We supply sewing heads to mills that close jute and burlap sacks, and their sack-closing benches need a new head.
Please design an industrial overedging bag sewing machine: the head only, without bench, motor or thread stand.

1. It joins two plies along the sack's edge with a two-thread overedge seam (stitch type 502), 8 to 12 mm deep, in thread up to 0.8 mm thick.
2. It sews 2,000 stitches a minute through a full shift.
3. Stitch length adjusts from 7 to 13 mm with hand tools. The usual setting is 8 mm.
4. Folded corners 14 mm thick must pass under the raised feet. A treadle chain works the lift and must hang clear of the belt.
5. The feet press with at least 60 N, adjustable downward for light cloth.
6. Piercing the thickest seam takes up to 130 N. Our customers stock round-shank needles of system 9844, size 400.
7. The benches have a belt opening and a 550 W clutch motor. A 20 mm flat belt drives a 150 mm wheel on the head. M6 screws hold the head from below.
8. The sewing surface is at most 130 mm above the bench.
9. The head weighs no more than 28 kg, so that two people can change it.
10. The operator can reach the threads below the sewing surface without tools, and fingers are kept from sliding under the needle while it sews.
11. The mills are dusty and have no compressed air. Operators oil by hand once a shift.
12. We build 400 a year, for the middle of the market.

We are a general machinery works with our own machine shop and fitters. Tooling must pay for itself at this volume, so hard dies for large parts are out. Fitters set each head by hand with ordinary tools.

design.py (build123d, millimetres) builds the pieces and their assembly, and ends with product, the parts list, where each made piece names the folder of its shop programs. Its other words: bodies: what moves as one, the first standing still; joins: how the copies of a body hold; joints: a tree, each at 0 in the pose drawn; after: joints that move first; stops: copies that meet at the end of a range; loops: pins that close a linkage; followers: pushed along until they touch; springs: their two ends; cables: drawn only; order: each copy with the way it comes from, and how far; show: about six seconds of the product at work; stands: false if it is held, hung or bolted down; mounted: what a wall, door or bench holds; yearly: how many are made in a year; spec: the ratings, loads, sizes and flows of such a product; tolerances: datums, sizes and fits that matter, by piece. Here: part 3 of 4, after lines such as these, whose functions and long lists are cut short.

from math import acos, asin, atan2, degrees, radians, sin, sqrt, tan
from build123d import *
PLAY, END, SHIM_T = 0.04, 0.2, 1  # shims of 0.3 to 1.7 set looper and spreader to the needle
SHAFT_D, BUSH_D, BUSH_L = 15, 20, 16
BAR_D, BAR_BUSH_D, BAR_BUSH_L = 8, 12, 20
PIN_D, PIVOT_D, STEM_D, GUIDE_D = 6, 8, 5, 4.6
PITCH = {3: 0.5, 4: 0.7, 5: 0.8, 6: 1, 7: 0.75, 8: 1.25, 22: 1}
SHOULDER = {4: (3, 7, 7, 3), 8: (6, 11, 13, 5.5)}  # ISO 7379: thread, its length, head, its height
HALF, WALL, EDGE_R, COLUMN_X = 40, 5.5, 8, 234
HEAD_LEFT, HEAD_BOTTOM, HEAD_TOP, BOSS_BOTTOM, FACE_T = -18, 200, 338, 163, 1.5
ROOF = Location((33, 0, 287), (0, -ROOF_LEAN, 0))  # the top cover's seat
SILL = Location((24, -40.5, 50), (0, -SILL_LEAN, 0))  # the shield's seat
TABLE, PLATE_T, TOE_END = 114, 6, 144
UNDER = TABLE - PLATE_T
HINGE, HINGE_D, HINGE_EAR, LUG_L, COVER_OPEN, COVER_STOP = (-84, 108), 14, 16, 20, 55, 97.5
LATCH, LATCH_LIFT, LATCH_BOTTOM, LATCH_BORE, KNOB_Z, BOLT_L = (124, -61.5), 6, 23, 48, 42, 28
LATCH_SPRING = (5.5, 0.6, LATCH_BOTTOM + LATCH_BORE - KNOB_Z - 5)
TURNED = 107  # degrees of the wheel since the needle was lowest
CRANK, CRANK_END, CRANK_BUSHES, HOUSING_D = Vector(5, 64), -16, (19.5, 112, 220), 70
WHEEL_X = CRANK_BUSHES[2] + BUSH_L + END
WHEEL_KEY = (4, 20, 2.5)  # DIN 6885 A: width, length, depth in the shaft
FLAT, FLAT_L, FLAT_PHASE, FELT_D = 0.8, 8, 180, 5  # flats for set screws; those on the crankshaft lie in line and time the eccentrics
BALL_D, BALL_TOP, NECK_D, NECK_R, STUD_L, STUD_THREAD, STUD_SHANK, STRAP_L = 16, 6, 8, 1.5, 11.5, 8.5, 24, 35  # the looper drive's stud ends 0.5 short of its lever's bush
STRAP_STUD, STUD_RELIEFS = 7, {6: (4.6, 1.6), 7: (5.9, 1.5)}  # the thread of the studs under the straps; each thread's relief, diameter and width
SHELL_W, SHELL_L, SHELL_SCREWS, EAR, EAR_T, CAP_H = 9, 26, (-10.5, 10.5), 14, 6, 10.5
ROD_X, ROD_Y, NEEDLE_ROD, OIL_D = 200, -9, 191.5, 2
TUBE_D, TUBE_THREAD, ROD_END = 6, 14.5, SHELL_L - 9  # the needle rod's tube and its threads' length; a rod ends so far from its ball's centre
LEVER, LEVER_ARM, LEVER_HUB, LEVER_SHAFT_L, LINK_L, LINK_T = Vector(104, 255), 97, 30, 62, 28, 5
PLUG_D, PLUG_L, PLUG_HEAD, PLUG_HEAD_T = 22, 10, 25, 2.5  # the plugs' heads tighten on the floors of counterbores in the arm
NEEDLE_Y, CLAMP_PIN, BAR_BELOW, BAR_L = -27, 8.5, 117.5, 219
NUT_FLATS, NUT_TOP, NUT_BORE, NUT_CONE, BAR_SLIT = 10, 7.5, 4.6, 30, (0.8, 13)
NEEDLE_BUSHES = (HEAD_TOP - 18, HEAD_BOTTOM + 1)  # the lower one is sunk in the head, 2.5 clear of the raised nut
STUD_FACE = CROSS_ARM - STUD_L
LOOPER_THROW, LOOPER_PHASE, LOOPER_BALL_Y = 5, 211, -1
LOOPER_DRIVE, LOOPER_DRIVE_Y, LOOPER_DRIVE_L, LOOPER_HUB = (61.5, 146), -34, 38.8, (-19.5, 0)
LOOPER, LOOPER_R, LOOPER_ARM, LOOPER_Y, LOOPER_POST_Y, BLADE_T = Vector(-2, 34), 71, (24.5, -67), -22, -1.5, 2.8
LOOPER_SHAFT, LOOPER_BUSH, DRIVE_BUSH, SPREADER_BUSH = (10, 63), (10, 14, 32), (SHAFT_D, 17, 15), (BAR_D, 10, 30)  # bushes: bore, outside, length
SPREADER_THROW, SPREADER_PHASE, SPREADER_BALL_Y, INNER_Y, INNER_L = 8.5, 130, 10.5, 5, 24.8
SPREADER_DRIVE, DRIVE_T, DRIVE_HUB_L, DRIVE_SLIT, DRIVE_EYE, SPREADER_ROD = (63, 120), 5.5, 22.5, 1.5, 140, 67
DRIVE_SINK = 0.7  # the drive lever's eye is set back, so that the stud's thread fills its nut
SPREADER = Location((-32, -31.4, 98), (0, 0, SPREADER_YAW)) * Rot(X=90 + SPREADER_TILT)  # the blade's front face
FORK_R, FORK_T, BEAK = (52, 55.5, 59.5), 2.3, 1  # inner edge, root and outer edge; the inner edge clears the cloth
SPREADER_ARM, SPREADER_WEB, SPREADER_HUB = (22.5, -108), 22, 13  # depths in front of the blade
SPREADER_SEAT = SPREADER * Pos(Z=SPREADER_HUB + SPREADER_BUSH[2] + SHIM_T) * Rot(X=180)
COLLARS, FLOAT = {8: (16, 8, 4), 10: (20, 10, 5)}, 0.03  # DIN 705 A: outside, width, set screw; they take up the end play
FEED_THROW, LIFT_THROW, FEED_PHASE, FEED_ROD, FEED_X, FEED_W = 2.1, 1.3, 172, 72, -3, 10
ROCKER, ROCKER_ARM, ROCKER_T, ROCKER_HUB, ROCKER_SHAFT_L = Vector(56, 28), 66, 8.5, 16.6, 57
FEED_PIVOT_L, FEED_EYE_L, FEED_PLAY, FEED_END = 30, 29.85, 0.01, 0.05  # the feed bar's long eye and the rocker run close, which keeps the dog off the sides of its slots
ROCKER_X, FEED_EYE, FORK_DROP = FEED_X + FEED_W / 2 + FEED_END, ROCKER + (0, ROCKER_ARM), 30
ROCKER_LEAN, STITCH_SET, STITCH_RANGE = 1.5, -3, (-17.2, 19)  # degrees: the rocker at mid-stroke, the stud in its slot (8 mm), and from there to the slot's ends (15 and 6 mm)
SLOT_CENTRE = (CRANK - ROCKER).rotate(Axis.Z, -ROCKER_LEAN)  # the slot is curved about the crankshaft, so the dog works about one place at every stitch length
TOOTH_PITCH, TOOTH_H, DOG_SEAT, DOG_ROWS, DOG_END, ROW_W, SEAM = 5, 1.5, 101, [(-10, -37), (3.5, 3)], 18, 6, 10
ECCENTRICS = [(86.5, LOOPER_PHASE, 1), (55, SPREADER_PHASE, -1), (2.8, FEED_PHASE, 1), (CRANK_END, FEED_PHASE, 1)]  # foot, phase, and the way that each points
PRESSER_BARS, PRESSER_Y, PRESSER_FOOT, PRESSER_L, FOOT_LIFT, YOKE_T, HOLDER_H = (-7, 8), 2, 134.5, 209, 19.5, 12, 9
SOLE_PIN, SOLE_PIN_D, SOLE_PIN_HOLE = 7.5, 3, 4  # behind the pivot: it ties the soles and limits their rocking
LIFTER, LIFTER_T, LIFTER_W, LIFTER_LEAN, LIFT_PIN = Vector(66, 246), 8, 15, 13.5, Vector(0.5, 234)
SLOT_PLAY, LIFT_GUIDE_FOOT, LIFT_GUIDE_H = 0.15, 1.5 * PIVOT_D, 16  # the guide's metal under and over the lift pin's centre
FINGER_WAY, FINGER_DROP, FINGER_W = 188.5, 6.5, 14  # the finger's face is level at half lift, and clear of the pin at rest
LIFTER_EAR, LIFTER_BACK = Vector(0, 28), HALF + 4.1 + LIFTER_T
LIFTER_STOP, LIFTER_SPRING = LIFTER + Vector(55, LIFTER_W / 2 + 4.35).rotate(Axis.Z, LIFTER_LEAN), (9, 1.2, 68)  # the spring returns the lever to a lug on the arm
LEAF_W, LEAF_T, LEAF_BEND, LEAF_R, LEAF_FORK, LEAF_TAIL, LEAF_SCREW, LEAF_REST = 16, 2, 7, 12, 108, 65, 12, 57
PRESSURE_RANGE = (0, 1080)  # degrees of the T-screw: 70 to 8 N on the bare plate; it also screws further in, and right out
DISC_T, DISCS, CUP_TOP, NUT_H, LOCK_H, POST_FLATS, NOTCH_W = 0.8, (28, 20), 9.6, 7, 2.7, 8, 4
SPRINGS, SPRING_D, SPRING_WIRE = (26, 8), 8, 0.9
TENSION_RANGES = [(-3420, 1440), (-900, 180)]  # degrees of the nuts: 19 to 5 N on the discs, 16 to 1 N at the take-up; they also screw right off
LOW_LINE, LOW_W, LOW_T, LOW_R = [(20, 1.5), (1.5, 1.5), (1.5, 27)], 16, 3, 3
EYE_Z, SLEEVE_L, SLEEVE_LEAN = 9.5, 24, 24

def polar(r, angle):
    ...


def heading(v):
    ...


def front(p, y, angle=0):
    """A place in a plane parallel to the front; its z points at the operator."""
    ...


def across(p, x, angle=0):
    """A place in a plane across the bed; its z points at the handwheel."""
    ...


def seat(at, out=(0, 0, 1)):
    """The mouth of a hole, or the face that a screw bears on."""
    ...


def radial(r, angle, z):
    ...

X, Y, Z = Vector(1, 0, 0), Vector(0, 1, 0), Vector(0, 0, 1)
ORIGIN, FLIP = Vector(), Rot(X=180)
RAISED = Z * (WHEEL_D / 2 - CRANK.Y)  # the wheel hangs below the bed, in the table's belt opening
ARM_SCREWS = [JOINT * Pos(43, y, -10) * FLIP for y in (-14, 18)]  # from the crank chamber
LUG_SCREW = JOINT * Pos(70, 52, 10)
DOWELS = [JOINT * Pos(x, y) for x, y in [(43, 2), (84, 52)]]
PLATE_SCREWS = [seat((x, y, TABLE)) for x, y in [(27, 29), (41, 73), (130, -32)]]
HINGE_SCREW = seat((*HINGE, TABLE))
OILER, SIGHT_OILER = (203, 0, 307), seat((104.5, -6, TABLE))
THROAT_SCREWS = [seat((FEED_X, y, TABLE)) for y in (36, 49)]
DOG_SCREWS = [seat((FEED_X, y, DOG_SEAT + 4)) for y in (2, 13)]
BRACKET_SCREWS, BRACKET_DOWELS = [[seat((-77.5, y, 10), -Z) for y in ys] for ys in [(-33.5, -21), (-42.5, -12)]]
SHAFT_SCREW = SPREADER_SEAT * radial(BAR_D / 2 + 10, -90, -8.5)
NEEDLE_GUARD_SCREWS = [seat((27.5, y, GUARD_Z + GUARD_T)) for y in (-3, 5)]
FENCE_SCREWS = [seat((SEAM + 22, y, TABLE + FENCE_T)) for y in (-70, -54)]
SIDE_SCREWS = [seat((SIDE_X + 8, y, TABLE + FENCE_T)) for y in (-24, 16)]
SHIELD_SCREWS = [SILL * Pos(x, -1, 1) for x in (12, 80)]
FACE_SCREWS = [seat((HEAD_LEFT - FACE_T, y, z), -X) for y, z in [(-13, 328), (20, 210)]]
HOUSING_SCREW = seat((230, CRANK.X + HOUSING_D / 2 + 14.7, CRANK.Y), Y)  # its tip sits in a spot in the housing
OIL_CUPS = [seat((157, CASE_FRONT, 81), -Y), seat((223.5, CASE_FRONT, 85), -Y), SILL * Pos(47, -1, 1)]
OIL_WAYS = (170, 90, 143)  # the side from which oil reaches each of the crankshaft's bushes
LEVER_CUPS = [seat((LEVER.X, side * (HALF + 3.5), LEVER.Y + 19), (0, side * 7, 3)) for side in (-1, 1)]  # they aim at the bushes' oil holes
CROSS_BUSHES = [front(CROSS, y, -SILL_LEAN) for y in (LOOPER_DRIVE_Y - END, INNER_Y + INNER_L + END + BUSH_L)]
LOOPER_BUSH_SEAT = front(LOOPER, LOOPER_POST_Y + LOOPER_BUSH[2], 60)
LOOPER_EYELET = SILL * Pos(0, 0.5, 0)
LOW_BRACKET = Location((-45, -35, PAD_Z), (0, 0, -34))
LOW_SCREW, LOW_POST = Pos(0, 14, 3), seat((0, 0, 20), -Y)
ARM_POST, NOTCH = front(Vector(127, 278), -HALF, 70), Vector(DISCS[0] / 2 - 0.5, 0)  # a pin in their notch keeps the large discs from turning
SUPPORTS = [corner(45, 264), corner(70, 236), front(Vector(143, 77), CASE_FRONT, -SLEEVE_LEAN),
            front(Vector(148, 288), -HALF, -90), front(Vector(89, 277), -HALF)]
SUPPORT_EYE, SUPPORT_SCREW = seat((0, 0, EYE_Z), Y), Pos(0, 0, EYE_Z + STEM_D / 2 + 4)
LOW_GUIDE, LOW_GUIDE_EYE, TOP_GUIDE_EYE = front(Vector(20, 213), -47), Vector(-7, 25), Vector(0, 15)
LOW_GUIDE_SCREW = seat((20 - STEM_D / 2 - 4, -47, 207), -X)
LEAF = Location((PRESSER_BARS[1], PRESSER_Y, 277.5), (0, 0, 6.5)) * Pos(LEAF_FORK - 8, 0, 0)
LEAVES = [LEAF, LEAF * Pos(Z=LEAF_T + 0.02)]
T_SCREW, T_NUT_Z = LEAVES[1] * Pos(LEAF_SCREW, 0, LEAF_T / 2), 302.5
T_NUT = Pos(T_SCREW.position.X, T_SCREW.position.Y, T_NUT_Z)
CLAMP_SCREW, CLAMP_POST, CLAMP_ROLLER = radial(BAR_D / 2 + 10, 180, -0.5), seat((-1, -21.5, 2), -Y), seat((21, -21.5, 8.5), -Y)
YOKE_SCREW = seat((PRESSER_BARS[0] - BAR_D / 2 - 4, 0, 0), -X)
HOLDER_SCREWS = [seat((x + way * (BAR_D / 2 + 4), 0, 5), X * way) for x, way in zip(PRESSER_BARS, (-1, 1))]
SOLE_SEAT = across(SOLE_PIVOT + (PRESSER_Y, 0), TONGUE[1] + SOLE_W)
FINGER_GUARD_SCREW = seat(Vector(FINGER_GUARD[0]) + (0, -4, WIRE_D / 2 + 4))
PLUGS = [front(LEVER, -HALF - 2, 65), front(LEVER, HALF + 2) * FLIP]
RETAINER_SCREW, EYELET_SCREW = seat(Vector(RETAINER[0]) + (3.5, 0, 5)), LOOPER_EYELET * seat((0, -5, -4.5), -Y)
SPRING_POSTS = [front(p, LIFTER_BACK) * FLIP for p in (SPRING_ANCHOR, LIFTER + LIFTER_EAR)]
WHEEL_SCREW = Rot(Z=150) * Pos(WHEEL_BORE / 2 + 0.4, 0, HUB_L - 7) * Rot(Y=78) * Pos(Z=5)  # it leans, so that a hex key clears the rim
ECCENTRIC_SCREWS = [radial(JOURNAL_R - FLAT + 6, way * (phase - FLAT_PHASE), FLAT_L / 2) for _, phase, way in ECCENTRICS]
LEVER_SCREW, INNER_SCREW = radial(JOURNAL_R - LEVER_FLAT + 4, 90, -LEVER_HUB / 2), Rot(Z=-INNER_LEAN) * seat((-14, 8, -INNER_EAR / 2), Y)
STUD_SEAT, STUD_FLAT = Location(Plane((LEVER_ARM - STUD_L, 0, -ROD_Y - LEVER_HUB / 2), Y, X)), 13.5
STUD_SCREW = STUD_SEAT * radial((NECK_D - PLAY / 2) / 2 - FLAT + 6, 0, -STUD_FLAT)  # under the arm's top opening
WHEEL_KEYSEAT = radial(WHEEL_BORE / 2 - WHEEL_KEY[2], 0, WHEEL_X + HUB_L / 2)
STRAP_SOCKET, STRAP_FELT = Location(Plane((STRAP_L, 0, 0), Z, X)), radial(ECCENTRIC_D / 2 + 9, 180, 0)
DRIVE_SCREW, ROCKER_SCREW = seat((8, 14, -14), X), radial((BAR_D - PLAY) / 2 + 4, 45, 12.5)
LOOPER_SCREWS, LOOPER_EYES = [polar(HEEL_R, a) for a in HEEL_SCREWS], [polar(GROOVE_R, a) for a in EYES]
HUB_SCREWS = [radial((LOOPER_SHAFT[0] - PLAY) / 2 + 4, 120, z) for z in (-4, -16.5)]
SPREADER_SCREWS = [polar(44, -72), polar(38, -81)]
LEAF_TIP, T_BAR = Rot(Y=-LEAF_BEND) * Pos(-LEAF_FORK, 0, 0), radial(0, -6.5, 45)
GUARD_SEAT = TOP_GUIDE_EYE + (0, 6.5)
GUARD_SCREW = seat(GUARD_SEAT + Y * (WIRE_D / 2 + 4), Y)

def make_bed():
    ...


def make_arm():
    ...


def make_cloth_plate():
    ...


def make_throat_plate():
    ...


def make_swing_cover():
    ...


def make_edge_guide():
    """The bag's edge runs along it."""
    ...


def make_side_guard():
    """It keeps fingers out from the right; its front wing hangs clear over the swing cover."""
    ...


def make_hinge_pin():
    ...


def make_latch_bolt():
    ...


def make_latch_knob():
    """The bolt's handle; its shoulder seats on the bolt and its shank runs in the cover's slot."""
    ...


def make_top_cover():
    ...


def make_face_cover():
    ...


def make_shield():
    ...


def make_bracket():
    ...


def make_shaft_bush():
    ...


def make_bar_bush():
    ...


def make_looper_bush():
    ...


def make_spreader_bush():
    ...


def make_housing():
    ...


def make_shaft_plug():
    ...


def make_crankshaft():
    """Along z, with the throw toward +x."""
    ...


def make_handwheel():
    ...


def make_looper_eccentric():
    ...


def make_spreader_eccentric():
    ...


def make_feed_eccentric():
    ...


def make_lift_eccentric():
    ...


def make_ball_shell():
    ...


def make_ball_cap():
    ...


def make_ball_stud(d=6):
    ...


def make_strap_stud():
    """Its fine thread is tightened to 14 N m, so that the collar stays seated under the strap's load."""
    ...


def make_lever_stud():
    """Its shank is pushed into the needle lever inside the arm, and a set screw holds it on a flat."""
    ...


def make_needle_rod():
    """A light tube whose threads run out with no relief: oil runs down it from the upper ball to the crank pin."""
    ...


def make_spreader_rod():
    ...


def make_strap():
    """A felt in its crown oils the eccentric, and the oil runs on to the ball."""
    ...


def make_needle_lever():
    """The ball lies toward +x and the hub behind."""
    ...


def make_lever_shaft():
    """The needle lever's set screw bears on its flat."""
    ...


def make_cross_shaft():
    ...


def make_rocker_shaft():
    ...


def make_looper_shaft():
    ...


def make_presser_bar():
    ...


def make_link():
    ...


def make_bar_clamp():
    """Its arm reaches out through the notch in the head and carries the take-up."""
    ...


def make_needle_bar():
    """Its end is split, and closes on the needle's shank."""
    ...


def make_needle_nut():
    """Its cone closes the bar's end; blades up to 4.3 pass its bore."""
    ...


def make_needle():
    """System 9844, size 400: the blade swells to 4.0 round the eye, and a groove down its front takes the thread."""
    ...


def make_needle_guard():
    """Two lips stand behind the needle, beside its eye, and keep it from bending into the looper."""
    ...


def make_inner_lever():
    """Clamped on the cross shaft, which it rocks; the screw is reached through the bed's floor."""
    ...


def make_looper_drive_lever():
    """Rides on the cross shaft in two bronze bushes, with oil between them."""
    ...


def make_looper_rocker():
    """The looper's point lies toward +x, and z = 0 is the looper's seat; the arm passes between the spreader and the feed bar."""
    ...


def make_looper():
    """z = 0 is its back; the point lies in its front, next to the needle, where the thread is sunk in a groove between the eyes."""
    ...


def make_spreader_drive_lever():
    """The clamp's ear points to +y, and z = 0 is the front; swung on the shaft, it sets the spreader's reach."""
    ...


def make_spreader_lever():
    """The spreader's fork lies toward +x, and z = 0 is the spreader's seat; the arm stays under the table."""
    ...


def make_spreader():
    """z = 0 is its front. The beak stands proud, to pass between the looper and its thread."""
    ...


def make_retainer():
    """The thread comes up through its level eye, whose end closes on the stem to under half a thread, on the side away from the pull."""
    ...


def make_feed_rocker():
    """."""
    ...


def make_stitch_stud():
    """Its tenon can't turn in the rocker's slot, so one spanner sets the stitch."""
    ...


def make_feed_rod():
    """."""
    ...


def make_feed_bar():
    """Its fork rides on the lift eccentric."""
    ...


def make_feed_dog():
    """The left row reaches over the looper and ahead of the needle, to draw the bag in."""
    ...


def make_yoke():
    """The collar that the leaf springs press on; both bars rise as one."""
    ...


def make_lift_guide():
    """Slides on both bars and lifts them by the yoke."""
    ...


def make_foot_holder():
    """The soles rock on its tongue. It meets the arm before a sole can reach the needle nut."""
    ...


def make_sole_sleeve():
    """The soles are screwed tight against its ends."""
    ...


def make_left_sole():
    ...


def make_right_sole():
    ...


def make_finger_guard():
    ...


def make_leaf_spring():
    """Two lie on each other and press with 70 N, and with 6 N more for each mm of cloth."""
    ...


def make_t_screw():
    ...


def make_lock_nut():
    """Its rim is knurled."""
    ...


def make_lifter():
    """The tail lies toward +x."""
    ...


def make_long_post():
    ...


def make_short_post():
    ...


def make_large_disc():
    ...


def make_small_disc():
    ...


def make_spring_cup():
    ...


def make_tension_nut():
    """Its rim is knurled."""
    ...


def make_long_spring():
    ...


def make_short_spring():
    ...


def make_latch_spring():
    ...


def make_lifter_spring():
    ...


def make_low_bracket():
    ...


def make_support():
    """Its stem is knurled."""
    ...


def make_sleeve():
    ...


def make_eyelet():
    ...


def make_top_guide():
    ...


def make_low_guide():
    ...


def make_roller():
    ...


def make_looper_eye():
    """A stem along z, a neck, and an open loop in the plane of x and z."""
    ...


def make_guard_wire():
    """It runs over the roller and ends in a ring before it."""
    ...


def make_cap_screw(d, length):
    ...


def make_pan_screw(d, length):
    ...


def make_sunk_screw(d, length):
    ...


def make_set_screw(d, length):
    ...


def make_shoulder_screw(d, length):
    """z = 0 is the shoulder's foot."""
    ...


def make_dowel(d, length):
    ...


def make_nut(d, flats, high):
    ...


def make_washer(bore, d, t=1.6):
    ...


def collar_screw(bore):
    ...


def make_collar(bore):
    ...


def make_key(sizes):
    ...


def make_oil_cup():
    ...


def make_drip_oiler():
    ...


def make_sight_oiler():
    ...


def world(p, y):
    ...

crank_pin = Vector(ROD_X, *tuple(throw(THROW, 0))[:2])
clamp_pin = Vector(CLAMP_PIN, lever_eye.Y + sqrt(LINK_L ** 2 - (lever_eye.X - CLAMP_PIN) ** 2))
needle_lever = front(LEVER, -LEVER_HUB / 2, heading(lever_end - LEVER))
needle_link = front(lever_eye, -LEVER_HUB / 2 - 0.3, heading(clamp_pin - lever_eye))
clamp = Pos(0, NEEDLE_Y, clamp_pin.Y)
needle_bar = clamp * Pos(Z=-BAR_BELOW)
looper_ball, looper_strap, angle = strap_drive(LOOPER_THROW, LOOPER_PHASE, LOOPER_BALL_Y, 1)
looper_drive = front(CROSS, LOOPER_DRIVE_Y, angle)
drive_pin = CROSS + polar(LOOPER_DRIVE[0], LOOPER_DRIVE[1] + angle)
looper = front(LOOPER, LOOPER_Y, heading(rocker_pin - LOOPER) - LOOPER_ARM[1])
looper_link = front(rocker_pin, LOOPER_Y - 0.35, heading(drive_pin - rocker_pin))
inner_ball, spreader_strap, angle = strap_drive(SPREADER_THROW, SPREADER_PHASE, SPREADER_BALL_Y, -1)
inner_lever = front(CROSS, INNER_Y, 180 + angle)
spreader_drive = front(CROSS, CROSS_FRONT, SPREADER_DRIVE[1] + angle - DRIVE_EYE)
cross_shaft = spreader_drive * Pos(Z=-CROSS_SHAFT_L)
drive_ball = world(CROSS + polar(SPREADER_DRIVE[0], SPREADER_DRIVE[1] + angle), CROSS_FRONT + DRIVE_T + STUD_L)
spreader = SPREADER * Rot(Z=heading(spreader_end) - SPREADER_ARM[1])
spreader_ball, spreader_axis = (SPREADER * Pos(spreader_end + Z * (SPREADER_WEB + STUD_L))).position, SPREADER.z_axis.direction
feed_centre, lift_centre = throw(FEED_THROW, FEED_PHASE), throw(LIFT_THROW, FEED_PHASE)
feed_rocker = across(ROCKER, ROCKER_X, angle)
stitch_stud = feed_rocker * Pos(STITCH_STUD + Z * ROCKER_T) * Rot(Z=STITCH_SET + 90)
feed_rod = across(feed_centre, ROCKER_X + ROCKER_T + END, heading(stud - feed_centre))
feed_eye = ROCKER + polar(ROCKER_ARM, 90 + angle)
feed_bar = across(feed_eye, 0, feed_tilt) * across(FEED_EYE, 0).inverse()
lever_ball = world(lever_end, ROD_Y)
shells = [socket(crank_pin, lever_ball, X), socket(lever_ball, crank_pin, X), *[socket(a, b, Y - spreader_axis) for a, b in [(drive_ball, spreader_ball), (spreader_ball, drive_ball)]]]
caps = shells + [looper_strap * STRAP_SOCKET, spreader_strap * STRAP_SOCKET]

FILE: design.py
studs = [seat(drive_ball, Y), seat(spreader_ball, spreader_axis), seat(looper_ball, looper_drive.x_axis.direction), seat(inner_ball, inner_lever.x_axis.direction)]
crankshaft = across(CRANK, 0, 90 - TURNED)
eccentrics = [across(CRANK, x, 90 - TURNED - phase) * Rot(X=90 - 90 * way) for x, phase, way in ECCENTRICS]
eccentric_screws = [s * screw for s, screw in zip(eccentrics, ECCENTRIC_SCREWS)]
felts = [s * STRAP_FELT for s in (looper_strap, spreader_strap)]
wheel = crankshaft * Pos(Z=WHEEL_X)
leaf_tip = (LEAF * LEAF_TIP * Pos(Z=-LEAF_T / 2)).position

ride = max((feed_bar * Pos(0, y + TOOTH_PITCH - 1.2, TABLE)).position.Z for y in (DOG_ROWS[0][1], DOG_END - TOOTH_PITCH)) - TABLE  # of the feet on the dog
presser = Pos(Z=ride)
lift_guide, yoke = Pos(0, PRESSER_Y, LIFT_PIN.Y), Pos(0, PRESSER_Y, leaf_tip.Z - YOKE_T / 2)
yoke_gap = leaf_tip.Z - YOKE_T - LIFT_PIN.Y - LIFT_GUIDE_H
holder = presser * Pos(0, PRESSER_Y, PRESSER_FOOT)
lifter_spring = seat((SPRING_POSTS[0] * Pos(Z=5)).position + X * 2, X)
cover = Pos(*HINGE) * Rot(Z=-COVER_OPEN) * Pos(-HINGE[0], -HINGE[1])
crank_bushes = [across(CRANK, x, way - 90) for x, way in zip(CRANK_BUSHES, OIL_WAYS)]
looper_seat, lifter = front(LOOPER, LOOPER_POST_Y), front(LIFTER, LIFTER_BACK, LIFTER_LEAN)
collars = [looper * Pos(Z=LOOPER_Y - LOOPER_POST_Y - LOOPER_BUSH[2] - FLOAT - COLLARS[10][1]) * Rot(Z=30), SPREADER * Pos(Z=SPREADER_HUB - FLOAT - COLLARS[8][1])]
hub_screws = [*[looper * s for s in HUB_SCREWS], collars[1] * collar_screw(8)]
fence_screws = [cover * s * Pos(Z=0.8) for s in FENCE_SCREWS]
bolt = cover * Pos(*LATCH, KNOB_Z + 5 - BOLT_L)
posts = [ARM_POST, LOW_BRACKET * LOW_POST, clamp * CLAMP_POST]
nuts = [post * Pos(Z=CUP_TOP + SPRINGS[k // 2]) for k, post in enumerate(posts)]
top_guide = SUPPORTS[4] * Pos(Z=EYE_Z)
rollers = [top_guide * Pos(TOP_GUIDE_EYE + Z * 3.5), LOW_GUIDE * Pos(LOW_GUIDE_EYE + Z * 3.5), clamp * CLAMP_ROLLER]
guide_screws = [*[s * SUPPORT_SCREW for s in SUPPORTS[:4]], SUPPORTS[4] * SUPPORT_SCREW * Pos(Z=(GUIDE_D - STEM_D) / 2), top_guide * GUARD_SCREW, RETAINER_SCREW, EYELET_SCREW, presser * FINGER_GUARD_SCREW]
disc_pair = [Pos(Z=3 + DISC_T) * FLIP, Pos(Z=3 + DISC_T)]

if __name__ == "__main__":
    shaft_bush, bar_bush, shell, cap, ball_stud, link = make_shaft_bush(), make_bar_bush(), make_ball_shell(), make_ball_cap(), make_ball_stud(), make_link()
    cap_m3, cap_m6, sunk_m4, pan_m3, pan_m4 = make_cap_screw(3, 12), make_cap_screw(6, 20), make_sunk_screw(4, 12), make_pan_screw(3, 6), make_pan_screw(4, 8)
    set_m3, set_m4, thin_nut, link_pin = make_set_screw(3, 4), make_set_screw(4, 4), make_nut(6, 10, 3), make_dowel(PIN_D, 12)
    assembly = Compound(children=[
        Location() * make_bed(),  # Bed-1
        Location() * make_arm(),  # Arm-1
        Location() * make_cloth_plate(),  # Cloth plate-1
        Location() * make_throat_plate(),  # Throat plate-1
        Location() * make_bracket(),  # Spreader bracket-1
        Location() * make_face_cover(),  # Face cover-1
        Location() * make_side_guard(),  # Side guard-1
        ROOF * make_top_cover(),  # Top cover-1
        SILL * make_shield(),  # Shield-1
        cover * make_swing_cover(),  # Swing cover-1
        cover * make_edge_guide(),  # Edge guide-1
        Pos(*HINGE, UNDER) * make_hinge_pin(),  # Hinge pin-1
        bolt * make_latch_bolt(),  # Latch bolt-1
        bolt * radial(-2, 0, BOLT_L - 5) * make_latch_knob(),  # Latch knob-1
        bolt * Pos(Z=BOLT_L) * make_latch_spring(),  # Latch spring-1
        across(CRANK, CRANK_BUSHES[2]) * make_housing(),  # Bearing housing-1
        *[s * shaft_bush for s in crank_bushes],  # Shaft bush
        *[s * shaft_bush for s in CROSS_BUSHES],  # Shaft bush
        *[front(LEVER, y) * shaft_bush for y in (-LEVER_HUB / 2 - END, LEVER_HUB / 2 + END + BUSH_L)],  # Shaft bush
        *[Pos(0, NEEDLE_Y, z) * bar_bush for z in NEEDLE_BUSHES],  # Bar bush
        *[Pos(x, PRESSER_Y, z) * bar_bush for z in (HEAD_TOP - 19.5, BOSS_BOTTOM + 1) for x in PRESSER_BARS],  # Bar bush
        *[across(ROCKER, x) * bar_bush for x in (ROCKER_X + ROCKER_HUB + FEED_END, ROCKER_X - FEED_END - BAR_BUSH_L)],  # Bar bush
        LOOPER_BUSH_SEAT * make_looper_bush(),  # Looper bush-1
        spreader * Pos(Z=SPREADER_HUB) * make_spreader_bush(),  # Spreader bush-1
        *[s * make_shaft_plug() for s in PLUGS],  # Shaft plug
        crankshaft * make_crankshaft(),  # Crankshaft-1
        wheel * make_handwheel(),  # Handwheel-1
        eccentrics[0] * make_looper_eccentric(),  # Looper eccentric-1
        eccentrics[1] * make_spreader_eccentric(),  # Spreader eccentric-1
        eccentrics[2] * make_feed_eccentric(),  # Feed eccentric-1
        eccentrics[3] * make_lift_eccentric(),  # Lift eccentric-1
        *[s * make_strap() for s in (looper_strap, spreader_strap)],  # Strap
        *[s * shell for s in shells],  # Ball shell
        *[s * cap for s in caps],  # Ball cap
        *[s * ball_stud for s in studs[:2]],  # Ball stud
        *[s * make_strap_stud() for s in studs[2:]],  # Strap stud
        needle_lever * STUD_SEAT * Pos(Z=STUD_L) * make_lever_stud(),  # Lever stud-1
        shells[0] * Pos(Z=-NEEDLE_ROD / 2) * make_needle_rod(),  # Needle rod-1
        shells[2] * Pos(Z=-SPREADER_ROD / 2) * make_spreader_rod(),  # Spreader rod-1
        needle_lever * make_needle_lever(),  # Needle lever-1
        needle_lever * Pos(Z=-(LEVER_HUB + LEVER_SHAFT_L) / 2) * make_lever_shaft(),  # Lever shaft-1
        *[s * link for s in (needle_link, looper_link)],  # Link
        clamp * make_bar_clamp(),  # Bar clamp-1
        needle_bar * make_needle_bar(),  # Needle bar-1
        needle_bar * make_needle_nut(),  # Needle nut-1
        needle_bar * make_needle(),  # Needle-1
        Location() * make_needle_guard(),  # Needle guard-1
        cross_shaft * make_cross_shaft(),  # Cross shaft-1
        inner_lever * make_inner_lever(),  # Inner lever-1
        looper_drive * make_looper_drive_lever(),  # Looper drive lever-1
        looper * make_looper_rocker(),  # Looper rocker-1
        looper * make_looper(),  # Looper-1
        looper * FLIP * make_looper_shaft(),  # Looper shaft-1
        spreader_drive * make_spreader_drive_lever(),  # Spreader drive lever-1
        spreader * make_spreader_lever(),  # Spreader lever-1
        spreader * make_spreader(),  # Spreader-1
        Location() * make_retainer(),  # Thread retainer-1
        feed_rocker * make_feed_rocker(),  # Feed rocker-1
        *[s * make_rocker_shaft() for s in (feed_rocker * Pos(Z=-END - BAR_BUSH_L), collars[1] * Pos(Z=-0.5))],  # Rocker shaft
        stitch_stud * make_stitch_stud(),  # Stitch stud-1
        feed_rod * make_feed_rod(),  # Feed rod-1
        feed_bar * make_feed_bar(),  # Feed bar-1
        feed_bar * make_feed_dog(),  # Feed dog-1
        *[holder * Pos(x, 0) * make_presser_bar() for x in PRESSER_BARS],  # Presser bar
        yoke * make_yoke(),  # Yoke-1
        lift_guide * make_lift_guide(),  # Lift guide-1
        holder * make_foot_holder(),  # Foot holder-1
        presser * make_left_sole(),  # Left sole-1
        presser * make_right_sole(),  # Right sole-1
        presser * SOLE_SEAT * Pos(Z=-14) * make_sole_sleeve(),  # Sole sleeve-1
        presser * make_finger_guard(),  # Finger guard-1
        *[s * make_leaf_spring() for s in LEAVES],  # Leaf spring
        T_SCREW * make_t_screw(),  # T-screw-1
        T_NUT * make_lock_nut(),  # Lock nut-1
        lifter * make_lifter(),  # Lifter lever-1
        lifter_spring * make_lifter_spring(),  # Lifter spring-1
        *[s * make_long_post() for s in posts[:2]],  # Long post
        posts[2] * make_short_post(),  # Short post-1
        *[posts[0] * s * make_large_disc() for s in disc_pair],  # Large disc

        *[p * s * make_small_disc() for p in posts[1:] for s in disc_pair],  # Small disc
        *[p * Pos(Z=CUP_TOP - 5) * make_spring_cup() for p in posts],  # Spring cup
        *[p * Pos(Z=CUP_TOP) * make_long_spring() for p in posts[:2]],  # Long spring
        posts[2] * Pos(Z=CUP_TOP) * make_short_spring(),  # Short spring-1
        *[s * make_tension_nut() for s in nuts],  # Tension nut
        LOW_BRACKET * make_low_bracket(),  # Tension bracket-1
        *[s * make_support() for s in SUPPORTS],  # Support
        *[s * SUPPORT_EYE * make_sleeve() for s in SUPPORTS[:3]],  # Thread sleeve
        SUPPORTS[3] * SUPPORT_EYE * make_eyelet(),  # Eyelet-1
        top_guide * make_top_guide(),  # Top guide-1
        LOW_GUIDE * make_low_guide(),  # Low guide-1
        *[s * Pos(Z=0.1) * make_roller() for s in rollers],  # Roller
        top_guide * Pos(GUARD_SEAT + Z * 3.5) * make_guard_wire(),  # Guard wire-1
        LOOPER_EYELET * Rot(Z=-90) * make_looper_eye(),  # Looper eye-1
        Pos(OILER) * make_drip_oiler(),  # Drip oiler-1
        SIGHT_OILER * make_sight_oiler(),  # Sight oiler-1
        *[s * make_oil_cup() for s in OIL_CUPS + LEVER_CUPS],  # Oil cup
        *[s * Pos(Z=-5) * make_dowel(FELT_D + 0.2, 6) for s in felts],  # Oil felt
        *[s * cap_m6 for s in (*ARM_SCREWS, LUG_SCREW, *BRACKET_SCREWS)],  # Frame screw
        *[s * Pos(Z=-11) * make_dowel(PIN_D, 20) for s in DOWELS],  # Dowel

        *[s * FLIP * make_dowel(5, 20) for s in BRACKET_DOWELS],  # Bracket dowel
        *[s * sunk_m4 for s in PLATE_SCREWS],  # Plate screw
        *[s * make_sunk_screw(3, 6) for s in THROAT_SCREWS],  # Throat screw
        *[s * pan_m3 for s in SHIELD_SCREWS],  # Shield screw
        *[s * pan_m4 for s in (*FACE_SCREWS, LOW_BRACKET * LOW_SCREW, *fence_screws, *SIDE_SCREWS)],  # Cover screw
        *[s * Pos(Z=-0.8) * make_washer(4.3, 9, 0.8) for s in fence_screws],  # Guide washer
        *[s * Pos(0, y, EAR_T) * cap_m3 for s in caps for y in SHELL_SCREWS],  # Cap screw
        *[s * Pos(Z=-SHELL_L - 3) * thin_nut for s in shells],  # Rod nut
        studs[0] * Pos(Z=DRIVE_SINK - STUD_L - DRIVE_T - 3) * thin_nut,  # Stud nut-1
        HOUSING_SCREW * make_set_screw(6, 16),  # Housing screw-1
        wheel * WHEEL_SCREW * make_set_screw(5, 5),  # Wheel screw-1
        *[s * make_set_screw(5, 6) for s in eccentric_screws],  # Eccentric screw
        needle_lever * STUD_SCREW * make_set_screw(5, 6),  # Stud screw-1
        collars[0] * collar_screw(10) * make_set_screw(5, 5),  # Collar screw-1
        SHAFT_SCREW * Pos(Z=-PLAY / 2) * make_set_screw(5, 10),  # Shaft screw-1
        clamp * CLAMP_SCREW * make_set_screw(5, 10),  # Clamp screw-1
        *[s * set_m4 for s in (feed_rocker * ROCKER_SCREW, needle_lever * LEVER_SCREW, yoke * YOKE_SCREW, *[holder * h for h in HOLDER_SCREWS], LOW_GUIDE_SCREW, *hub_screws)],  # Set screw
        *[s * set_m3 for s in guide_screws],  # Guide screw
        *[s * make_cap_screw(6, 16) for s in (spreader_drive * DRIVE_SCREW, inner_lever * INNER_SCREW)],  # Drive screw
        *[looper * Pos(p + Z * BLADE_T) * make_pan_screw(3, 10) for p in LOOPER_SCREWS],  # Looper screw
        *[spreader * Pos(p - Z * FORK_T) * FLIP * make_sunk_screw(3, 8) for p in SPREADER_SCREWS],  # Spreader screw
        *[feed_bar * s * make_cap_screw(3, 10) for s in DOG_SCREWS],  # Dog screw
        *[s * make_cap_screw(3, 10) for s in NEEDLE_GUARD_SCREWS],  # Guard screw
        presser * SOLE_SEAT * make_cap_screw(4, 20),  # Sole screw-1
        presser * SOLE_SEAT * Pos(SOLE_PIN, 0, -21) * make_dowel(SOLE_PIN_D, 20),  # Sole pin-1
        ARM_POST * Pos(NOTCH - Z * 6) * make_dowel(3, 14),  # Disc pin-1
        HINGE_SCREW * make_sunk_screw(6, 16),  # Hinge screw-1
        crankshaft * WHEEL_KEYSEAT * make_key(WHEEL_KEY),  # Wheel key-1
        looper_seat * make_washer(10, 16, SHIM_T),  # Looper shim-1
        SPREADER_SEAT * make_washer(8, 14, SHIM_T),  # Spreader shim-1
        collars[0] * make_collar(10),  # Looper collar-1
        collars[1] * make_collar(8),  # Spreader collar-1
        *[looper_drive * Pos(Z=z) * make_washer(*DRIVE_BUSH) for z in (-DRIVE_BUSH[2], -LOOPER_DRIVE_L)],  # Drive bush
        nuts[2] * Pos(Z=NUT_H) * make_nut(5, 8, LOCK_H),  # Take-up nut-1
        stitch_stud * Pos(Z=-ROCKER_T - 1.6) * make_washer(6.4, 12),  # Stitch washer-1
        stitch_stud * Pos(Z=-ROCKER_T - 6.8) * make_nut(6, 10, 5.2),  # Stitch nut-1
        posts[1] * Pos(Z=-LOW_T - 3.2) * make_nut(4, 7, 3.2),  # Post nut-1
        needle_link * Pos(Z=LINK_T - 12) * link_pin,  # Link pin-1
        needle_link * Pos(LINK_L, 0) * link_pin,  # Link pin-2
        looper_link * Pos(Z=LINK_T - 12) * link_pin,  # Link pin-3
        looper_link * Pos(LINK_L, 0, -0.6) * link_pin,  # Link pin-4
        front(LIFT_PIN, PRESSER_Y + 52) * make_dowel(PIVOT_D, 45),  # Lift pin-1
        T_SCREW * T_BAR * Pos(Z=-11) * make_dowel(2, 22),  # T-bar-1
        feed_rocker * Pos(0, ROCKER_ARM) * FLIP * make_shoulder_screw(PIVOT_D, FEED_PIVOT_L),  # Feed pivot-1
        front(LIFTER, HALF + 4) * FLIP * make_shoulder_screw(8, 10),  # Lifter pivot-1
        front(LIFTER, HALF + 4) * FLIP * Pos(Z=LIFTER_T + 0.2) * make_washer(8.4, 16),  # Lifter washer-1
        *[s * make_shoulder_screw(4, 10) for s in rollers],  # Roller axle
        *[s * make_shoulder_screw(4, 10) for s in SPRING_POSTS],  # Spring post
    ])
    assembly.location = Pos(RAISED)


def n(name, *numbers):
    return [f"{name}-{k}" for k in numbers or (1,)]


def each(*names):
    return [f"{name}-1" for name in names]


def put(copies, way, travel, **more):
    """A step of assembly; way is a direction, or a seat that the copies go into."""
    return {"put": copies, "from": way.z_axis.direction if isinstance(way, Location) else way, "travel": travel, **more}


def into(name, seats, travel, first=1):
    return [put(n(name, k), s, travel) for k, s in enumerate(seats, first)]


def joint(kind, name, on, at, axis, **more):
    return {"name": name, "type": kind, "on": on, "moves": name, "at": RAISED + getattr(at, "position", at), "axis": axis, **more}


def loop(first, second, at, **more):
    return {"between": [first, second], "at": RAISED + getattr(at, "position", at), **more}


def sprung(copy, first, p, second, q):
    return {"copy": copy, "from": [first, RAISED + p.position], "to": [second, RAISED + q.position]}


def thread(d, z0, z1, male=True, at=Location()):
    return {"male": male, "d": d, "pitch": PITCH[d], "from": (at * Pos(Z=z0)).position, "to": (at * Pos(Z=z1)).position}


def joint_cap(k):
    return n("Ball cap", k) + n("Cap screw", 2 * k - 1, 2 * k)


def close_cap(k):
    return [put(n("Ball cap", k), caps[k - 1], 10), put(n("Cap screw", 2 * k - 1, 2 * k), caps[k - 1], 13)]


def tensioner(k, post, discs):
    parts = [post, *discs, f"Spring cup-{k}", TENSIONS[k - 1][2], f"Tension nut-{k}"]
    return parts, [put([p], posts[k - 1], 50) for p in parts]


def tie_rod(name, k):
    return [put(n(name), Z, 10), *into("Rod nut", shells[k - 1:k + 1], 15, k), *into("Ball shell", shells[k - 1:k + 1], 12, k)]


def yarn(*points):
    """A thread stretched from point to point, each (body, place); it turns within 1.5 of each."""
    through = []
    for (a, p), (b, q) in zip(points, points[1:]):
        way = (q.position - p.position).normalized()
        through += [[a, RAISED + p.position + way * 1.5, way], [b, RAISED + q.position - way * 1.5, way]]
    return {"d": 0.8, "finish": "black cloth", "through": through}


def wick(*points):
    """A wick on a wire core, bent to lead oil from point to point."""
    return yarn(*[("frame", Pos(p)) for p in points]) | {"d": 2, "finish": "white cloth"}


def sleeve(k):
    return [("frame", SUPPORTS[k] * SUPPORT_EYE * Pos(Z=z)) for z in (SLEEVE_L + 6, -6)]


IRON, STEEL, FREE_CUT, CASE, BRONZE, SHEET = "cast iron", "steel C45", "free-cutting steel 11SMnPb30", "case-hardening steel 16MnCr5", "phosphor bronze", "steel DC01"
PAINT = "#b4b9b6 paint"
MADE = [
    (IRON, PAINT, "Bed", "Arm", "Spreader bracket", "Handwheel"),
    (IRON, "steel", "Bearing housing"),
    ("aluminium A356", PAINT, "Swing cover", "Top cover"),
    (SHEET, PAINT, "Face cover", "Side guard", "Shield"),
    (SHEET, "nickel", "Large disc", "Small disc", "Tension bracket", "Edge guide"),
    ("structural steel S355", "nickel", "Cloth plate", "Lifter lever"),
    ("stainless spring steel 301", "steel", "Looper eye", "Guard wire", "Thread retainer", "Finger guard"),
    ("alloy steel 42CrMo4", "steel", "Crankshaft", "Stitch stud"),
    ("hardened shaft steel", "steel", "Lever shaft", "Cross shaft", "Rocker shaft", "Presser bar", "Needle bar", "Looper shaft"),
    (CASE, "steel", "Looper eccentric", "Spreader eccentric", "Feed eccentric", "Lift eccentric", "Throat plate", "Left sole", "Right sole", "Ball stud", "Strap stud", "Lever stud"),
    ("tool steel O1", "steel", "Looper", "Spreader", "Feed dog", "Needle guard"),
    (BRONZE, "bronze", "Shaft bush", "Bar bush", "Strap", "Ball shell", "Ball cap", "Link", "Feed rod", "Feed bar", "Looper bush", "Spreader bush"),
    (STEEL, "steel", "Feed rocker", "Yoke", "Lift guide"),
    ("cast steel", "steel", "Needle lever", "Bar clamp", "Inner lever", "Looper drive lever", "Looper rocker", "Spreader drive lever", "Spreader lever", "Foot holder"),
    ("cast steel", "nickel", "Top guide", "Low guide"),
    (FREE_CUT, "steel", "Needle rod", "Spreader rod", "Needle nut", "Latch bolt", "Hinge pin", "Sole sleeve"),
    (FREE_CUT, "nickel", "Latch knob", "Shaft plug", "T-screw", "Lock nut", "Long post", "Short post", "Spring cup", "Tension nut", "Support", "Thread sleeve", "Eyelet", "Roller"),
    ("spring steel", "steel", "Leaf spring", "Long spring", "Short spring", "Latch spring", "Lifter spring"),
]
# Every screw and stud on a moving piece, and every pivot screw, goes in with medium thread lock
STANDARD = {
    "Frame screw": "ISO4762 M6x20", "Cap screw": "ISO4762 M3x12", "Drive screw": "ISO4762 M6x16", "Dog screw": "ISO4762 M3x10", "Guard screw": "ISO4762 M3x10", "Sole screw": "ISO4762 M4x20",
    "Plate screw": "ISO10642 M4x12", "Hinge screw": "ISO10642 M6x16", "Throat screw": "ISO10642 M3x6", "Spreader screw": "ISO10642 M3x8", "Shield screw": "ISO7045 M3x6", "Cover screw": "ISO7045 M4x8", "Looper screw": "ISO7045 M3x10",
    "Housing screw": "ISO4026 M6x16", "Wheel screw": "ISO4026 M5x5", "Eccentric screw": "ISO4026 M5x6", "Clamp screw": "ISO4026 M5x10", "Set screw": "ISO4026 M4x4",
    "Guide screw": "ISO4026 M3x4", "Rod nut": "ISO4035 M6", "Stud nut": "ISO4035 M6", "Post nut": "ISO4032 M4", "Stitch nut": "ISO4032 M6", "Stitch washer": "ISO7089 M6", "Lifter washer": "ISO7089 M8",
    "Stud screw": "ISO4026 M5x6", "Collar screw": "ISO4026 M5x5", "Shaft screw": "ISO4026 M5x10", "Take-up nut": "ISO4035 M5", "Guide washer": "ISO7089 M4",
    "Dowel": "ISO2338 6x20", "Bracket dowel": "ISO2338 5x20", "Lift pin": "ISO2338 8x45", "T-bar": "ISO2338 2x22", "Sole pin": "ISO2338 3x20",
}
PIVOTS = {"Feed pivot": (PIVOT_D, FEED_PIVOT_L), "Lifter pivot": (8, 10), "Roller axle": (4, 10), "Spring post": (4, 10)}
pieces = {name: {"folder": name.lower().replace(" ", "_").replace("-", "_"), "material": material, "finish": finish} for material, finish, *names in MADE for name in names}
pieces |= {name: {"bought": what} for name, what in STANDARD.items()}
pieces |= {name: {"bought": f"shoulder screw ISO 7379 {d} x {length}", "material": "alloy steel 42CrMo4", "finish": "steel", "threads": [thread(SHOULDER[d][0], 0, -SHOULDER[d][1])]} for name, (d, length) in PIVOTS.items()}
pieces |= {
    "Needle": {"bought": "sewing needle, system 9844, size 400", "material": "tool steel O1", "finish": "chrome", "grams": 4},
    "Drip oiler": {"bought": "sight-feed drip oiler M8", "material": "brass C360", "finish": "brass", "grams": 60, "threads": [thread(8, 0, -8)]},
    "Sight oiler": {"bought": "wick oiler with flap lid M6", "material": "brass C360", "finish": "brass", "grams": 30, "threads": [thread(6, 0, -5.5)]},
    **{name: {"bought": f"shim ring DIN 988 {d} x {d + 6} x 1", "material": "spring steel", "finish": "steel"} for name, d in [("Looper shim", 10), ("Spreader shim", 8)]},
    **{name: {"bought": f"shaft collar DIN 705 A {d}", "material": FREE_CUT, "finish": "steel", "threads": [thread(COLLARS[d][2], 0, (d - COLLARS[d][0]) / 2, False, collar_screw(d))]}
       for name, d in [("Looper collar", 10), ("Spreader collar", 8)]},
    "Drive bush": {"bought": "wrapped bronze bush ISO 3547 15 x 17 x 15", "material": BRONZE, "finish": "bronze"},
    "Link pin": {"bought": "hardened dowel pin ISO 8734 6 x 12", "material": "bearing steel 100Cr6", "finish": "steel"},
    "Disc pin": {"bought": "grooved pin ISO 8740 3 x 14", "material": FREE_CUT, "finish": "steel"},
    "Oil felt": {"bought": "felt oil plug 5 x 6", "material": "felt", "finish": "white cloth"},
    "Wheel key": {"bought": "parallel key DIN 6885 A {0} x {0} x {1}".format(*WHEEL_KEY), "material": STEEL, "finish": "steel"},
    "Oil cup": {"bought": "drive-in oil cup 4 mm", "material": "brass C360", "finish": "brass", "grams": 2},
}

for name, threads in {
    **{name: [thread(d, -STUD_L - STUD_RELIEFS[d][1], -STUD_L - STUD_THREAD)] for name, d in [("Ball stud", 6), ("Strap stud", STRAP_STUD)]},
    "Ball shell": [thread(6, -SHELL_L, 11 - SHELL_L, False)], "Shaft plug": [thread(PLUG_D, -PLUG_HEAD_T - 1.5, -PLUG_L)], "Stitch stud": [thread(6, -7.6, -ROCKER_T - 8)],
    "Needle rod": [thread(TUBE_D, s * (NEEDLE_ROD / 2 - ROD_END), s * (NEEDLE_ROD / 2 - ROD_END - TUBE_THREAD)) for s in (-1, 1)],
    "Spreader rod": [thread(6, s * (SPREADER_ROD / 2 - ROD_END), s * (SPREADER_ROD / 2 - 30)) for s in (-1, 1)],
    "Inner lever": [thread(STRAP_STUD, 0, -10, False, seat((STUD_FACE, 0, INNER_Y - SPREADER_BALL_Y), X))],
    "Looper drive lever": [thread(STRAP_STUD, 0, -9, False, seat((STUD_FACE, 0, LOOPER_DRIVE_Y - LOOPER_BALL_Y), X))], "Spreader lever": [thread(6, 0, -8, False, Pos(polar(*SPREADER_ARM) + Z * SPREADER_WEB))],
    "Spreader drive lever": [thread(6, -DRIVE_SINK, -DRIVE_T, False, Pos(polar(SPREADER_DRIVE[0], DRIVE_EYE)))],
    "Arm": [*[thread(PLUG_D, -PLUG_HEAD_T, -PLUG_L - 1, False, s) for s in PLUGS], thread(6, -5.5, -13.5, False, T_NUT), thread(4, 0, -5.5, False, ARM_POST)], "T-screw": [thread(6, 0, 38)], "Lock nut": [thread(6, 0, 8, False)],
    "Long post": [thread(4, -1.3, -7.5), thread(5, 28, 43.6)], "Short post": [thread(4, -1.3, -6), thread(5, 12, 28.8)], "Tension nut": [thread(5, 0, NUT_H, False)],
    "Bar clamp": [thread(4, 0, -6, False, CLAMP_POST)], "Needle bar": [thread(7, 3.3, 9)], "Needle nut": [thread(7, 2.8, NUT_TOP, False)],
    "Latch knob": [thread(3, 0, 3.9)], "Latch bolt": [thread(3, 0, -6, False, radial(3, 0, BOLT_L - 5))],
}.items():
    pieces[name]["threads"] = threads

TENSIONS = [("needle tension", "frame", "Long spring-1"), ("looper tension", "frame", "Long spring-2"), ("take-up tension", "needle bar", "Short spring-1")]
_, arm_tension_steps = tensioner(1, "Long post-1", n("Large disc", 1, 2))
_, low_tension_steps = tensioner(2, "Long post-2", n("Small disc", 1, 2))
take_up, take_up_steps = tensioner(3, "Short post-1", n("Small disc", 3, 4))

lifted, headroom = LIFT_PIN + Y * FOOT_LIFT - LIFTER, BOSS_BOTTOM - PRESSER_FOOT - HOLDER_H - ride
lift_angle = FINGER_WAY - heading(lifted) % 360 + degrees(asin((FINGER_DROP - PIVOT_D / 2) / lifted.length))
rock = 2 * degrees(asin((SOLE_PIN_HOLE - SOLE_PIN_D) / 4 / SOLE_PIN))
lever_way = -needle_lever.x_axis.direction
well, drip = SIGHT_OILER.position - Z * 5, Vector(OILER) - Z * 7.5

product = {
    "name": "Overedging bag sewing machine",
    "yearly": 400,
    "pieces": pieces,
    "bodies": {
        "frame": ["Bed-1"],
        "crank": each("Crankshaft", "Handwheel", "Wheel key", "Wheel screw", "Looper eccentric", "Spreader eccentric", "Feed eccentric", "Lift eccentric") + n("Eccentric screw", 1, 2, 3, 4),
        "needle rod": each("Needle rod") + n("Ball shell", 1, 2) + n("Rod nut", 1, 2) + joint_cap(1) + joint_cap(2),
        "needle lever": each("Needle lever", "Lever shaft", "Lever stud", "Stud screw", "Link pin") + ["Set screw-2"],
        "needle link": each("Link"),
        "needle bar": each("Needle bar", "Needle nut", "Needle", "Bar clamp", "Clamp screw") + ["Link pin-2", "Roller-3", "Roller axle-3"] + take_up[:-1],
        "looper strap": each("Strap", "Oil felt") + joint_cap(5),
        "looper drive": ["Looper drive lever-1", "Strap stud-1", "Link pin-4"] + n("Drive bush", 1, 2),
        "looper link": ["Link-2"],
        "looper": each("Looper rocker", "Looper", "Looper shaft", "Looper collar", "Collar screw") + n("Looper screw", 1, 2) + n("Set screw", 7, 8) + ["Link pin-3"],
        "spreader strap": ["Strap-2", "Oil felt-2"] + joint_cap(6),
        "cross shaft": each("Cross shaft", "Inner lever", "Spreader drive lever", "Stud nut", "Ball stud") + n("Drive screw", 1, 2) + n("Strap stud", 2),
        "spreader rod": each("Spreader rod") + n("Ball shell", 3, 4) + n("Rod nut", 3, 4) + joint_cap(3) + joint_cap(4),
        "spreader": each("Spreader lever", "Spreader", "Spreader bush") + n("Spreader screw", 1, 2) + ["Ball stud-2"],
        "feed rocker": each("Feed rocker", "Rocker shaft", "Set screw", "Feed pivot"),
        "stitch": each("Stitch stud", "Stitch washer", "Stitch nut"),
        "feed rod": each("Feed rod"),
        "feed bar": each("Feed bar", "Feed dog") + n("Dog screw", 1, 2),
        "presser": n("Presser bar", 1, 2) + n("Set screw", 3, 4, 5) + each("Yoke", "Foot holder"),
        "soles": each("Left sole", "Right sole", "Sole screw", "Sole sleeve", "Sole pin", "Finger guard") + n("Guide screw", 9),
        "lift": each("Lift guide", "Lift pin"),
        "lifter": each("Lifter lever") + n("Spring post", 2),
        "pressure": each("T-screw", "T-bar"),
        "pressure lock": each("Lock nut"),
        "take-up lock": each("Take-up nut"),
        "cover": each("Swing cover", "Latch spring", "Edge guide") + n("Cover screw", 4, 5) + n("Guide washer", 1, 2),
        "latch": each("Latch bolt", "Latch knob"),
        **{name: n("Tension nut", k) for k, (name, _, _) in enumerate(TENSIONS, 1)},
    },
    "joins": [
        *[[a, b, "press"] for b, copies in {
            "Bed-1": n("Shaft bush", 1, 2, 4, 5) + n("Bar bush", 7, 8) + n("Dowel", 1, 2) + n("Bracket dowel", 1, 2) + n("Oil cup", 1, 2, 3) + ["Support-3", "Looper bush-1"],
            "Arm-1": n("Shaft bush", 6, 7) + n("Bar bush", 1, 2, 3, 4, 5, 6) + n("Support", 1, 2, 4, 5) + n("Oil cup", 4, 5) + n("Disc pin"),
            "Spreader lever-1": n("Spreader bush"), "Left sole-1": n("Sole pin"), "Strap-1": n("Oil felt", 1), "Strap-2": n("Oil felt", 2),
            "Bearing housing-1": ["Shaft bush-3"], "Needle lever-1": ["Link pin-1"], "Bar clamp-1": ["Link pin-2"], "Looper rocker-1": ["Link pin-3"],
            "Looper drive lever-1": ["Link pin-4", *n("Drive bush", 1, 2)], "Lift guide-1": ["Lift pin-1"], "T-screw-1": ["T-bar-1"]}.items() for a in copies],
        ["Spreader drive lever-1", "Cross shaft-1", "clamp"], ["Inner lever-1", "Cross shaft-1", "clamp"], ["Needle bar-1", "Needle-1", "clamp"],
    ],
    "joints": [
        joint("hinge", "crank", "frame", crankshaft, -X, after={"stitch": 0}),  # a flat belt drives the wheel; it turns at any stitch length
        joint("ball", "needle rod", "crank", crank_pin, X),
        joint("hinge", "needle lever", "frame", needle_lever, Y),
        joint("hinge", "needle link", "needle lever", needle_link, Y),
        joint("slide", "needle bar", "frame", clamp, Z),
        joint("turn-slide", "looper strap", "crank", looper_strap, X),
        joint("hinge", "looper drive", "frame", looper_drive, Y),
        joint("hinge", "looper", "frame", looper, Y),
        joint("hinge", "looper link", "looper", looper_link, Y),
        joint("turn-slide", "spreader strap", "crank", spreader_strap, X),
        joint("hinge", "cross shaft", "frame", inner_lever, Y),
        joint("ball", "spreader rod", "cross shaft", drive_ball, Y),
        joint("hinge", "spreader", "frame", spreader, spreader_axis),
        joint("hinge", "feed rocker", "frame", feed_rocker, X),
        joint("hinge", "stitch", "feed rocker", feed_rocker * Pos(SLOT_CENTRE + Z * ROCKER_T), X, range=STITCH_RANGE, holds_by=["Stitch washer-1", "Feed rocker-1"]),  # its nut is slackened first
        joint("hinge", "feed rod", "crank", feed_rod, X),
        joint("hinge", "feed bar", "feed rocker", across(feed_eye, FEED_X), X),
        joint("hinge", "lifter", "frame", front(LIFTER, HALF + 8), Y, range=[0, lift_angle]),
        joint("slide", "lift", "frame", lift_guide * Pos(PRESSER_BARS[0], 0), Z, range=[0, FOOT_LIFT]),
        joint("slide", "presser", "lift", yoke * Pos(PRESSER_BARS[0], 0), Z, range=[-yoke_gap, headroom]),  # the bars run in the arm's bushes; counted from the lift guide
        joint("hinge", "soles", "presser", presser * SOLE_SEAT, X, range=[-rock, rock], after={"lifter": lift_angle}, holds_by="load"),  # they lie on the work, or on the dog as it tilts
        joint("screw", "pressure", "frame", T_NUT, Z, pitch=PITCH[6], range=PRESSURE_RANGE, after={"pressure lock": 180}, holds_by=each("Lock nut", "Top cover")),
        joint("screw", "pressure lock", "pressure", T_NUT, Z, pitch=PITCH[6], range=[0, 2880], holds_by=each("Lock nut", "Top cover")),
        joint("hinge", "cover", "frame", Pos(*HINGE, UNDER), Z, range=[COVER_OPEN - COVER_STOP, COVER_OPEN], after={"latch": LATCH_LIFT}, holds_by="hand"),
        joint("slide", "latch", "cover", bolt, Z, range=[0, LATCH_LIFT]),
        *[joint("screw", name, on, posts[k], posts[k].z_axis.direction, pitch=PITCH[STEM_D], range=TENSION_RANGES[0], holds_by=[f"Tension nut-{k + 1}", spring])
          for k, (name, on, spring) in enumerate(TENSIONS[:2])],
        *[joint("screw", name, "needle bar", posts[2], -Y, pitch=PITCH[STEM_D], holds_by=["Take-up nut-1", "Tension nut-3"], **more)  # it rides on the needle bar, so a second nut locks it
          for name, more in [("take-up tension", {"range": TENSION_RANGES[1], "after": {"take-up lock": 360}}), ("take-up lock", {"range": [0, 360]})]],
    ],
    "loops": [
        loop("needle rod", "needle lever", lever_ball, type="ball"),
        loop("needle link", "needle bar", world(clamp_pin, NEEDLE_Y), axis=Y),
        loop("looper strap", "looper drive", looper_ball, type="ball"),
        loop("looper link", "looper drive", world(drive_pin, LOOPER_Y), axis=Y),
        loop("spreader strap", "cross shaft", inner_ball, type="ball"),
        loop("spreader rod", "spreader", spreader_ball, type="ball"),
        loop("feed rod", "stitch", stitch_stud, axis=X),
        loop("feed bar", "crank", across(lift_centre, FEED_X), axis=X, type="slot", along=feed_bar.y_axis.direction),
    ],
    "followers": [{"joint": "lift", "between": each("Lift pin", "Lifter lever"), "toward": -1}, {"joint": "presser", "between": each("Left sole", "Feed dog", "Throat plate"), "toward": -1}],
    "stops": [
        *[{"joint": "stitch", "at": s, "between": ["Stitch stud-1", "Feed rocker-1"]} for s in STITCH_RANGE],
        {"joint": "lifter", "at": 0, "between": ["Lifter lever-1", "Arm-1"]},
        {"joint": "lifter", "at": lift_angle, "between": ["Lifter lever-1", "Lift pin-1"]},
        *[{"joint": "lift", "at": s, "between": ["Lift pin-1", "Arm-1"]} for s in (0, FOOT_LIFT)],
        {"joint": "presser", "at": headroom, "between": ["Foot holder-1", "Arm-1"]},
        *[{"joint": "soles", "at": a, "between": ["Sole pin-1", "Foot holder-1"]} for a in (-rock, rock)],
        {"joint": "cover", "at": COVER_OPEN - COVER_STOP, "between": ["Swing cover-1", "Cloth plate-1"]},
        *[{"joint": "latch", "at": s, "between": ["Latch knob-1", "Swing cover-1"]} for s in (0, LATCH_LIFT)],
    ],
    "springs": [  # the T-screw presses the leaves down behind their bend, and the upper leaf bears on the yoke through the lower
        *[sprung(f"Leaf spring-{k}", "frame", s * Pos(LEAF_REST, 0, 0), "presser", s * LEAF_TIP * Pos(Z=-LEAF_T / 2)) for k, s in enumerate(LEAVES, 1)],
        sprung("Lifter spring-1", "frame", lifter_spring, "lifter", lifter_spring * Pos(Z=LIFTER_SPRING[2])),
        sprung("Latch spring-1", "cover", bolt * Pos(Z=BOLT_L + LATCH_SPRING[2]), "latch", bolt * Pos(Z=BOLT_L)),
        *[sprung(spring, on, posts[k] * Pos(Z=CUP_TOP), name, nuts[k]) for k, (name, on, spring) in enumerate(TENSIONS)],
    ],
